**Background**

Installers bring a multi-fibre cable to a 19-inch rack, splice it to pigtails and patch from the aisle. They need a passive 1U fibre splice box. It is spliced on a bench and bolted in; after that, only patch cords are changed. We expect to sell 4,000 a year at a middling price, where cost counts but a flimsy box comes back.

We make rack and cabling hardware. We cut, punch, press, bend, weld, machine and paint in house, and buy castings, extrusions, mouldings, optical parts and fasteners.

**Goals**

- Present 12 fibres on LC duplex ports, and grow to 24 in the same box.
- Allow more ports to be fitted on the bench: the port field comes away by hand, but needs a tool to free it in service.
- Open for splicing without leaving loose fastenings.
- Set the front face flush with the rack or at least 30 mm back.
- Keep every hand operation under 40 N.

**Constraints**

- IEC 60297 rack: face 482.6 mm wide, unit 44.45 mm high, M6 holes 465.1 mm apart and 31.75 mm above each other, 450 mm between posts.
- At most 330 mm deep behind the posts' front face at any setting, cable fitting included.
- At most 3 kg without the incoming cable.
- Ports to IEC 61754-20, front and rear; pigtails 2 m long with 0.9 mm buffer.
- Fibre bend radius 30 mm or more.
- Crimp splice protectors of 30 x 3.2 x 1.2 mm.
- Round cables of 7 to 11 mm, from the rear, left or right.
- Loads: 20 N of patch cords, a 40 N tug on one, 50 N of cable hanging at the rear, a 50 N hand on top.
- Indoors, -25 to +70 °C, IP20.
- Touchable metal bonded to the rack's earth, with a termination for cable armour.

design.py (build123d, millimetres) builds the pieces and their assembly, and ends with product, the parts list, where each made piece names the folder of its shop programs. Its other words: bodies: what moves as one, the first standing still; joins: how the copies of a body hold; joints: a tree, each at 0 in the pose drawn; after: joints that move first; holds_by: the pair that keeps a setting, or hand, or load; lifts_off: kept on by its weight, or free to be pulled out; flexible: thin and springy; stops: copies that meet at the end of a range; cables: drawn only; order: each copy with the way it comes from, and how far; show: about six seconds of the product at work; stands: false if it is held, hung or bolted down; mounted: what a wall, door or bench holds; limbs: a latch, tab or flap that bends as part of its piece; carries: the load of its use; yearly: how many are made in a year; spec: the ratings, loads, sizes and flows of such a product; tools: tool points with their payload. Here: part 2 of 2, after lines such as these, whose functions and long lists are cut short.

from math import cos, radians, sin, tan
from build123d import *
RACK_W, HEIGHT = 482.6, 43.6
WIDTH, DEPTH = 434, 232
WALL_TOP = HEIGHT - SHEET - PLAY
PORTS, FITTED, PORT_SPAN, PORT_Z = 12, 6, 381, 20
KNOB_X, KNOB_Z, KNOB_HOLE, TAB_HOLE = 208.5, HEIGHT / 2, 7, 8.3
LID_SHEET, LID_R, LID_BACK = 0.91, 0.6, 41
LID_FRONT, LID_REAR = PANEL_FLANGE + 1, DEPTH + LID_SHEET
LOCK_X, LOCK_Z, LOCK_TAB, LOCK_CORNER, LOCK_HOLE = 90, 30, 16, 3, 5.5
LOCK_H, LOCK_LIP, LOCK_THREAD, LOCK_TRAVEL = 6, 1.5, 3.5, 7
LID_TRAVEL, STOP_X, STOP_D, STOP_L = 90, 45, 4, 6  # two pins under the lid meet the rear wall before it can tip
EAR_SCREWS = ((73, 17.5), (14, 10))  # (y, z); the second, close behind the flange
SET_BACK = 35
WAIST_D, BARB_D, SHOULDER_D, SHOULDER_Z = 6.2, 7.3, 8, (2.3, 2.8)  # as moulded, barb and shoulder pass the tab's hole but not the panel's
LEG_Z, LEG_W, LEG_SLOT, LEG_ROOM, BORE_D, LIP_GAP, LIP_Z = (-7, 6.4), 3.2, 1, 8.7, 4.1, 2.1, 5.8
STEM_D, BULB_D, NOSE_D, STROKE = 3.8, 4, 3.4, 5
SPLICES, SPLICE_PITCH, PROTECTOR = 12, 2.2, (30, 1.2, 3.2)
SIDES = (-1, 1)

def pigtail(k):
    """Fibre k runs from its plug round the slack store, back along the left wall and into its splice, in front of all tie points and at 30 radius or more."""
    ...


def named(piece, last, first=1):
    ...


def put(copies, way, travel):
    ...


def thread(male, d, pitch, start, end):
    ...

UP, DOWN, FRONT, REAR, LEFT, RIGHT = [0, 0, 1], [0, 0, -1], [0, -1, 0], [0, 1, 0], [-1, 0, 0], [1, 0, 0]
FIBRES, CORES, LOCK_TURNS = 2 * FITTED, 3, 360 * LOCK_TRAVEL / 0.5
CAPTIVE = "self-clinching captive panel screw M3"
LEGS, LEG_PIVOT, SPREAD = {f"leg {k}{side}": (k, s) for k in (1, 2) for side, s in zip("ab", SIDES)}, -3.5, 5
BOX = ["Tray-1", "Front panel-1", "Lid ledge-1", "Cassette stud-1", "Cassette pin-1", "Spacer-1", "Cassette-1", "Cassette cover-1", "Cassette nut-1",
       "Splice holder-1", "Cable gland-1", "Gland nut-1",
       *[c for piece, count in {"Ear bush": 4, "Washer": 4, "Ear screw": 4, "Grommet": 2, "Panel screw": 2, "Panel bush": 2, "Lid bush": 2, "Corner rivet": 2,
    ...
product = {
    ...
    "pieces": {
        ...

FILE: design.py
        "Pigtail plug": {"bought": "LC pigtail 50/125, 0.9 buffer, 2 m", "material": "PBT-GF30", "finish": "#d6cebe plastic", "grams": 3},
        "Splice protector": {"bought": "crimp splice protector 30 x 3.2 x 1.2", "material": "aluminium", "finish": "aluminium", "grams": 0.2},  # supplied loose, crimped on site
        "Cable gland": {"bought": "cable gland M20 x 1.5 for 6 to 12 mm", "material": "PA6", "finish": "light grey plastic", "threads": thread(True, 20, 1.5, 0, -9)},
        "Gland nut": {"bought": "gland locknut M20 x 1.5", "material": "PA6", "finish": "light grey plastic", "threads": thread(False, 20, 1.5, 0, 6)},

        "Entry plug": {"bought": "snap-in hole plug 20.5", "material": "LDPE", "finish": "black plastic", "flexible": True},
        "Lid screw ferrule": {"bought": CAPTIVE, "material": "steel", "finish": "zinc steel", "threads": thread(False, 3, 0.5, LOCK_H - LOCK_LIP, LOCK_H)},
        "Lid screw": {"bought": CAPTIVE, "material": "steel", "finish": "zinc steel", "threads": thread(True, 3, 0.5, LOCK_H - LOCK_THREAD, LOCK_H)},
    },
    "bodies": {"ears": ["Left ear-1", "Right ear-1"], "box": BOX, "lid": ["Lid-1", *named("Lid stop", 2), *named("Lid screw ferrule", 2)],
               **{f"plunger {k}": [f"Plunger-{k}"] for k in (1, 2)}, **{f"lid screw {k}": [f"Lid screw-{k}"] for k in (1, 2)}},
    "joins": [
        *[[c, "Tray-1", "weld"] for c in ("Cassette stud-1", "Cassette pin-1")],  # capacitor discharge, in a jig
        *[[c, "Lid-1", "weld"] for c in named("Lid stop", 2)],  # capacitor discharge
        ["Lid ledge-1", "Front panel-1", "weld"],  # a spot on each tab
        # Bushes, earth studs and ferrules are clinched: the sheet flows into a groove behind the knurl
        *[[c, "Tray-1", "press"] for c in named("Ear bush", 4) + named("Panel bush", 2) + named("Lid bush", 2) + named("Earth stud", 2)],
        *[[c, "Lid-1", "press"] for c in named("Lid screw ferrule", 2)],
        *[[c, "Tray-1", "snap"] for c in named("Entry plug", 3)],
        *[[c, "Tray-1", "glue"] for c in named("Fibre core", CORES) + ["Fibre ring-1"]],
        *[[c, "Front panel-1", "snap"] for c in named("Grommet", 2) + named("Blanking plug", PORTS - FITTED)],
        *[[f"Dust cap-{k + 1}", f"Adapter-{k // 2 + 1}", "press"] for k in range(FIBRES)],  # pulled off by hand
        *[[f"Pigtail plug-{k + 1}", f"Adapter-{k // 2 + 1}", "snap"] for k in range(FIBRES)],  # its trigger frees it
        *[[c, "Splice holder-1", "clamp"] for c in named("Splice protector", SPLICES)],  # nipped by the comb's jaws
        *[[c, "Cassette-1", "snap"] for c in ("Splice holder-1", "Cassette cover-1")],
    ],
    "joints": [
        {"name": "depth", "type": "slide", "on": "ears", "moves": "box", "at": [-WIDTH / 2, *EAR_SCREWS[0]], "axis": REAR,
         "range": [0, SET_BACK], "holds_by": ["Washer-1", "Left ear-1"]},
        # Shut, the lid is held by its tongue and its screws; it slides and lifts off only with these undone
        {"name": "lid", "type": "slide", "on": "box", "moves": "lid", "at": [0, DEPTH / 2, WALL_TOP], "axis": REAR,
         "range": [-LID_BACK, LID_TRAVEL - LID_BACK], "lifts_off": True},
        *[{"name": f"plunger {k}", "type": "slide", "on": "box", "moves": f"plunger {k}", "at": [s * KNOB_X, 0, KNOB_Z], "axis": FRONT,
           "range": [0, STROKE], "holds_by": [f"leg {k}a", f"Plunger-{k}"]} for k, s in enumerate(SIDES, 1)],
        *[{"name": f"lid screw {k}", "type": "screw", "on": "lid", "moves": f"lid screw {k}", "at": [s * LOCK_X, LID_REAR + LID_BACK, LOCK_Z], "axis": FRONT,
           "pitch": 0.5, "range": [0, LOCK_TURNS], "after": {"lid": -LID_BACK}} for k, s in enumerate(SIDES, 1)],
    ],
    "limbs": [{"name": leg, "of": f"Grommet-{k}", "box": [[min(0, s * 4.2), -LEG_W / 2 - 0.2, LEG_PIVOT], [max(0, s * 4.2), LEG_W / 2 + 0.2, LEG_Z[1] + 0.1]],
               "at": [SIDES[k - 1] * KNOB_X + s * (BORE_D + WAIST_D) / 4, LEG_PIVOT, KNOB_Z], "axis": [0, 0, -s], "range": [0, SPREAD]} for leg, (k, s) in LEGS.items()],
    "stops": [{"joint": "lid", "at": -LID_BACK, "between": ["Lid-1", "Tray-1"]},
              {"joint": "lid", "at": LID_TRAVEL - LID_BACK, "between": ["Lid stop-1", "Tray-1"]},
              *[{"joint": "depth", "at": at, "between": ["Ear screw-1", "Left ear-1"]} for at in (0, SET_BACK)],
              *[{"joint": f"plunger {k}", "at": at, "between": [f"Plunger-{k}", seat]} for k in (1, 2) for at, seat in ((0, f"Grommet-{k}"), (STROKE, f"leg {k}a"))]],
    "cables": [pigtail(k) for k in range(FIBRES)],  # the incoming cable and its ties are the installer's
    "order": [
        {"put": ["Tray-1"]},
        put(named("Corner rivet", 2), REAR, 10), put(["Cassette stud-1", "Cassette pin-1"], UP, 45), put(["Earth stud-1"], FRONT, 15), put(["Earth stud-2"], REAR, 15),
        put(named("Panel bush", 2), REAR, 12), put(named("Lid bush", 2), FRONT, 12),
        put(named("Ear bush", 2), RIGHT, 12), put(named("Ear bush", 4, 3), LEFT, 12),
        put(["Spacer-1", "Fibre ring-1", *named("Fibre core", CORES)], UP, 45),
        {"group": "front", "steps": [
            {"put": ["Front panel-1"]}, put(["Lid ledge-1"], REAR, 20),
            *[put([f"Adapter-{k}", f"Adapter clip-{k}", *named("Sleeve", 2 * k, 2 * k - 1)], REAR, 30) for k in range(1, FITTED + 1)],
            put(named("Adapter screw", FIBRES), FRONT, 20), put(named("Adapter nut", FIBRES), REAR, 20), put(named("Blanking plug", PORTS - FITTED), FRONT, 20)]},
        put(["@front"], FRONT, 30),
        put(named("Grommet", 2), FRONT, 20), put(named("Plunger", 2), FRONT, 25), put(named("Panel screw", 2), FRONT, 20),
        put(["Cable gland-1", *named("Entry plug", 3)], REAR, 20), {"put": ["Gland nut-1"], "path": [[0, -12, 0], [0, 0, 45]]},
        *[put([f"{piece}-{k}"], way, 15) for k, way in ((1, REAR), (2, FRONT)) for piece in ("Earth washer", "Lug washer", "Earth nut")],
        {"group": "cassette", "steps": [{"put": ["Cassette-1"]}, put(["Splice holder-1"], UP, 15), put(named("Splice protector", SPLICES), UP, 15)]},
        put(["@cassette"], UP, 45), put(["Cassette nut-1"], UP, 25),
        {"put": named("Pigtail plug", FIBRES), "path": [[0, 20, 0], [0, 0, 35]]},
        put(["Cassette cover-1"], UP, 25),
        put(named("Dust cap", FIBRES), FRONT, 20),
        *[put(copies, way, 20) for way, ear, k in ((LEFT, "Left ear-1", 1), (RIGHT, "Right ear-1", 3))
          for copies in ([ear], named("Washer", k + 1, k), named("Ear screw", k + 1, k))],
        {"group": "lid", "steps": [{"put": ["Lid-1"]}, put(named("Lid stop", 2), DOWN, 15), *[put([f"Lid screw ferrule-{k}", f"Lid screw-{k}"], REAR, 15) for k in (1, 2)]]},
        put(["@lid"], UP, 30),
    ],
    "show": [{"move": {"lid": LID_TRAVEL - LID_BACK}, "seconds": 1.5}, {"move": {"lid": -LID_BACK}, "seconds": 1.8},
             {"move": {"lid screw 1": LOCK_TURNS, "lid screw 2": LOCK_TURNS}, "seconds": 0.6},
             {"move": {"plunger 1": STROKE, "plunger 2": STROKE}, "seconds": 0.5},
             {"move": {"plunger 1": 0, "plunger 2": 0, **dict.fromkeys(LEGS, SPREAD)}, "seconds": 0.5},
             {"move": {"depth": SET_BACK}, "seconds": 1.1}],
    "stands": False,
    "mounted": ["Left ear-1", "Right ear-1"],
    "carries": [{"on": ["Front panel-1"], "newtons": 20}],  # patch cords
    "spec": {"size": [RACK_W, None, HEIGHT], "grams": 2700, "watts": 0, "ip": 20,
             "mates": [["Left ear-1", "rack 19 1U"], ["Adapter-1", "LC adapter"]],
             "loads": [{"on": f"Adapter-{FITTED}", "newtons": 40, "way": FRONT},  # a tug on a patch cord
                       {"on": "Cable gland-1", "newtons": 50, "way": DOWN},  # the hanging cable
                       {"on": "Cassette cover-1", "newtons": 30, "way": DOWN}, {"on": "Lid-1", "newtons": 50, "way": DOWN}],  # a hand
             "swap": {"pull": FRONT, "grip": "Left ear-1", "tools": True}},  # by both ears, once the rack's four screws are out
}
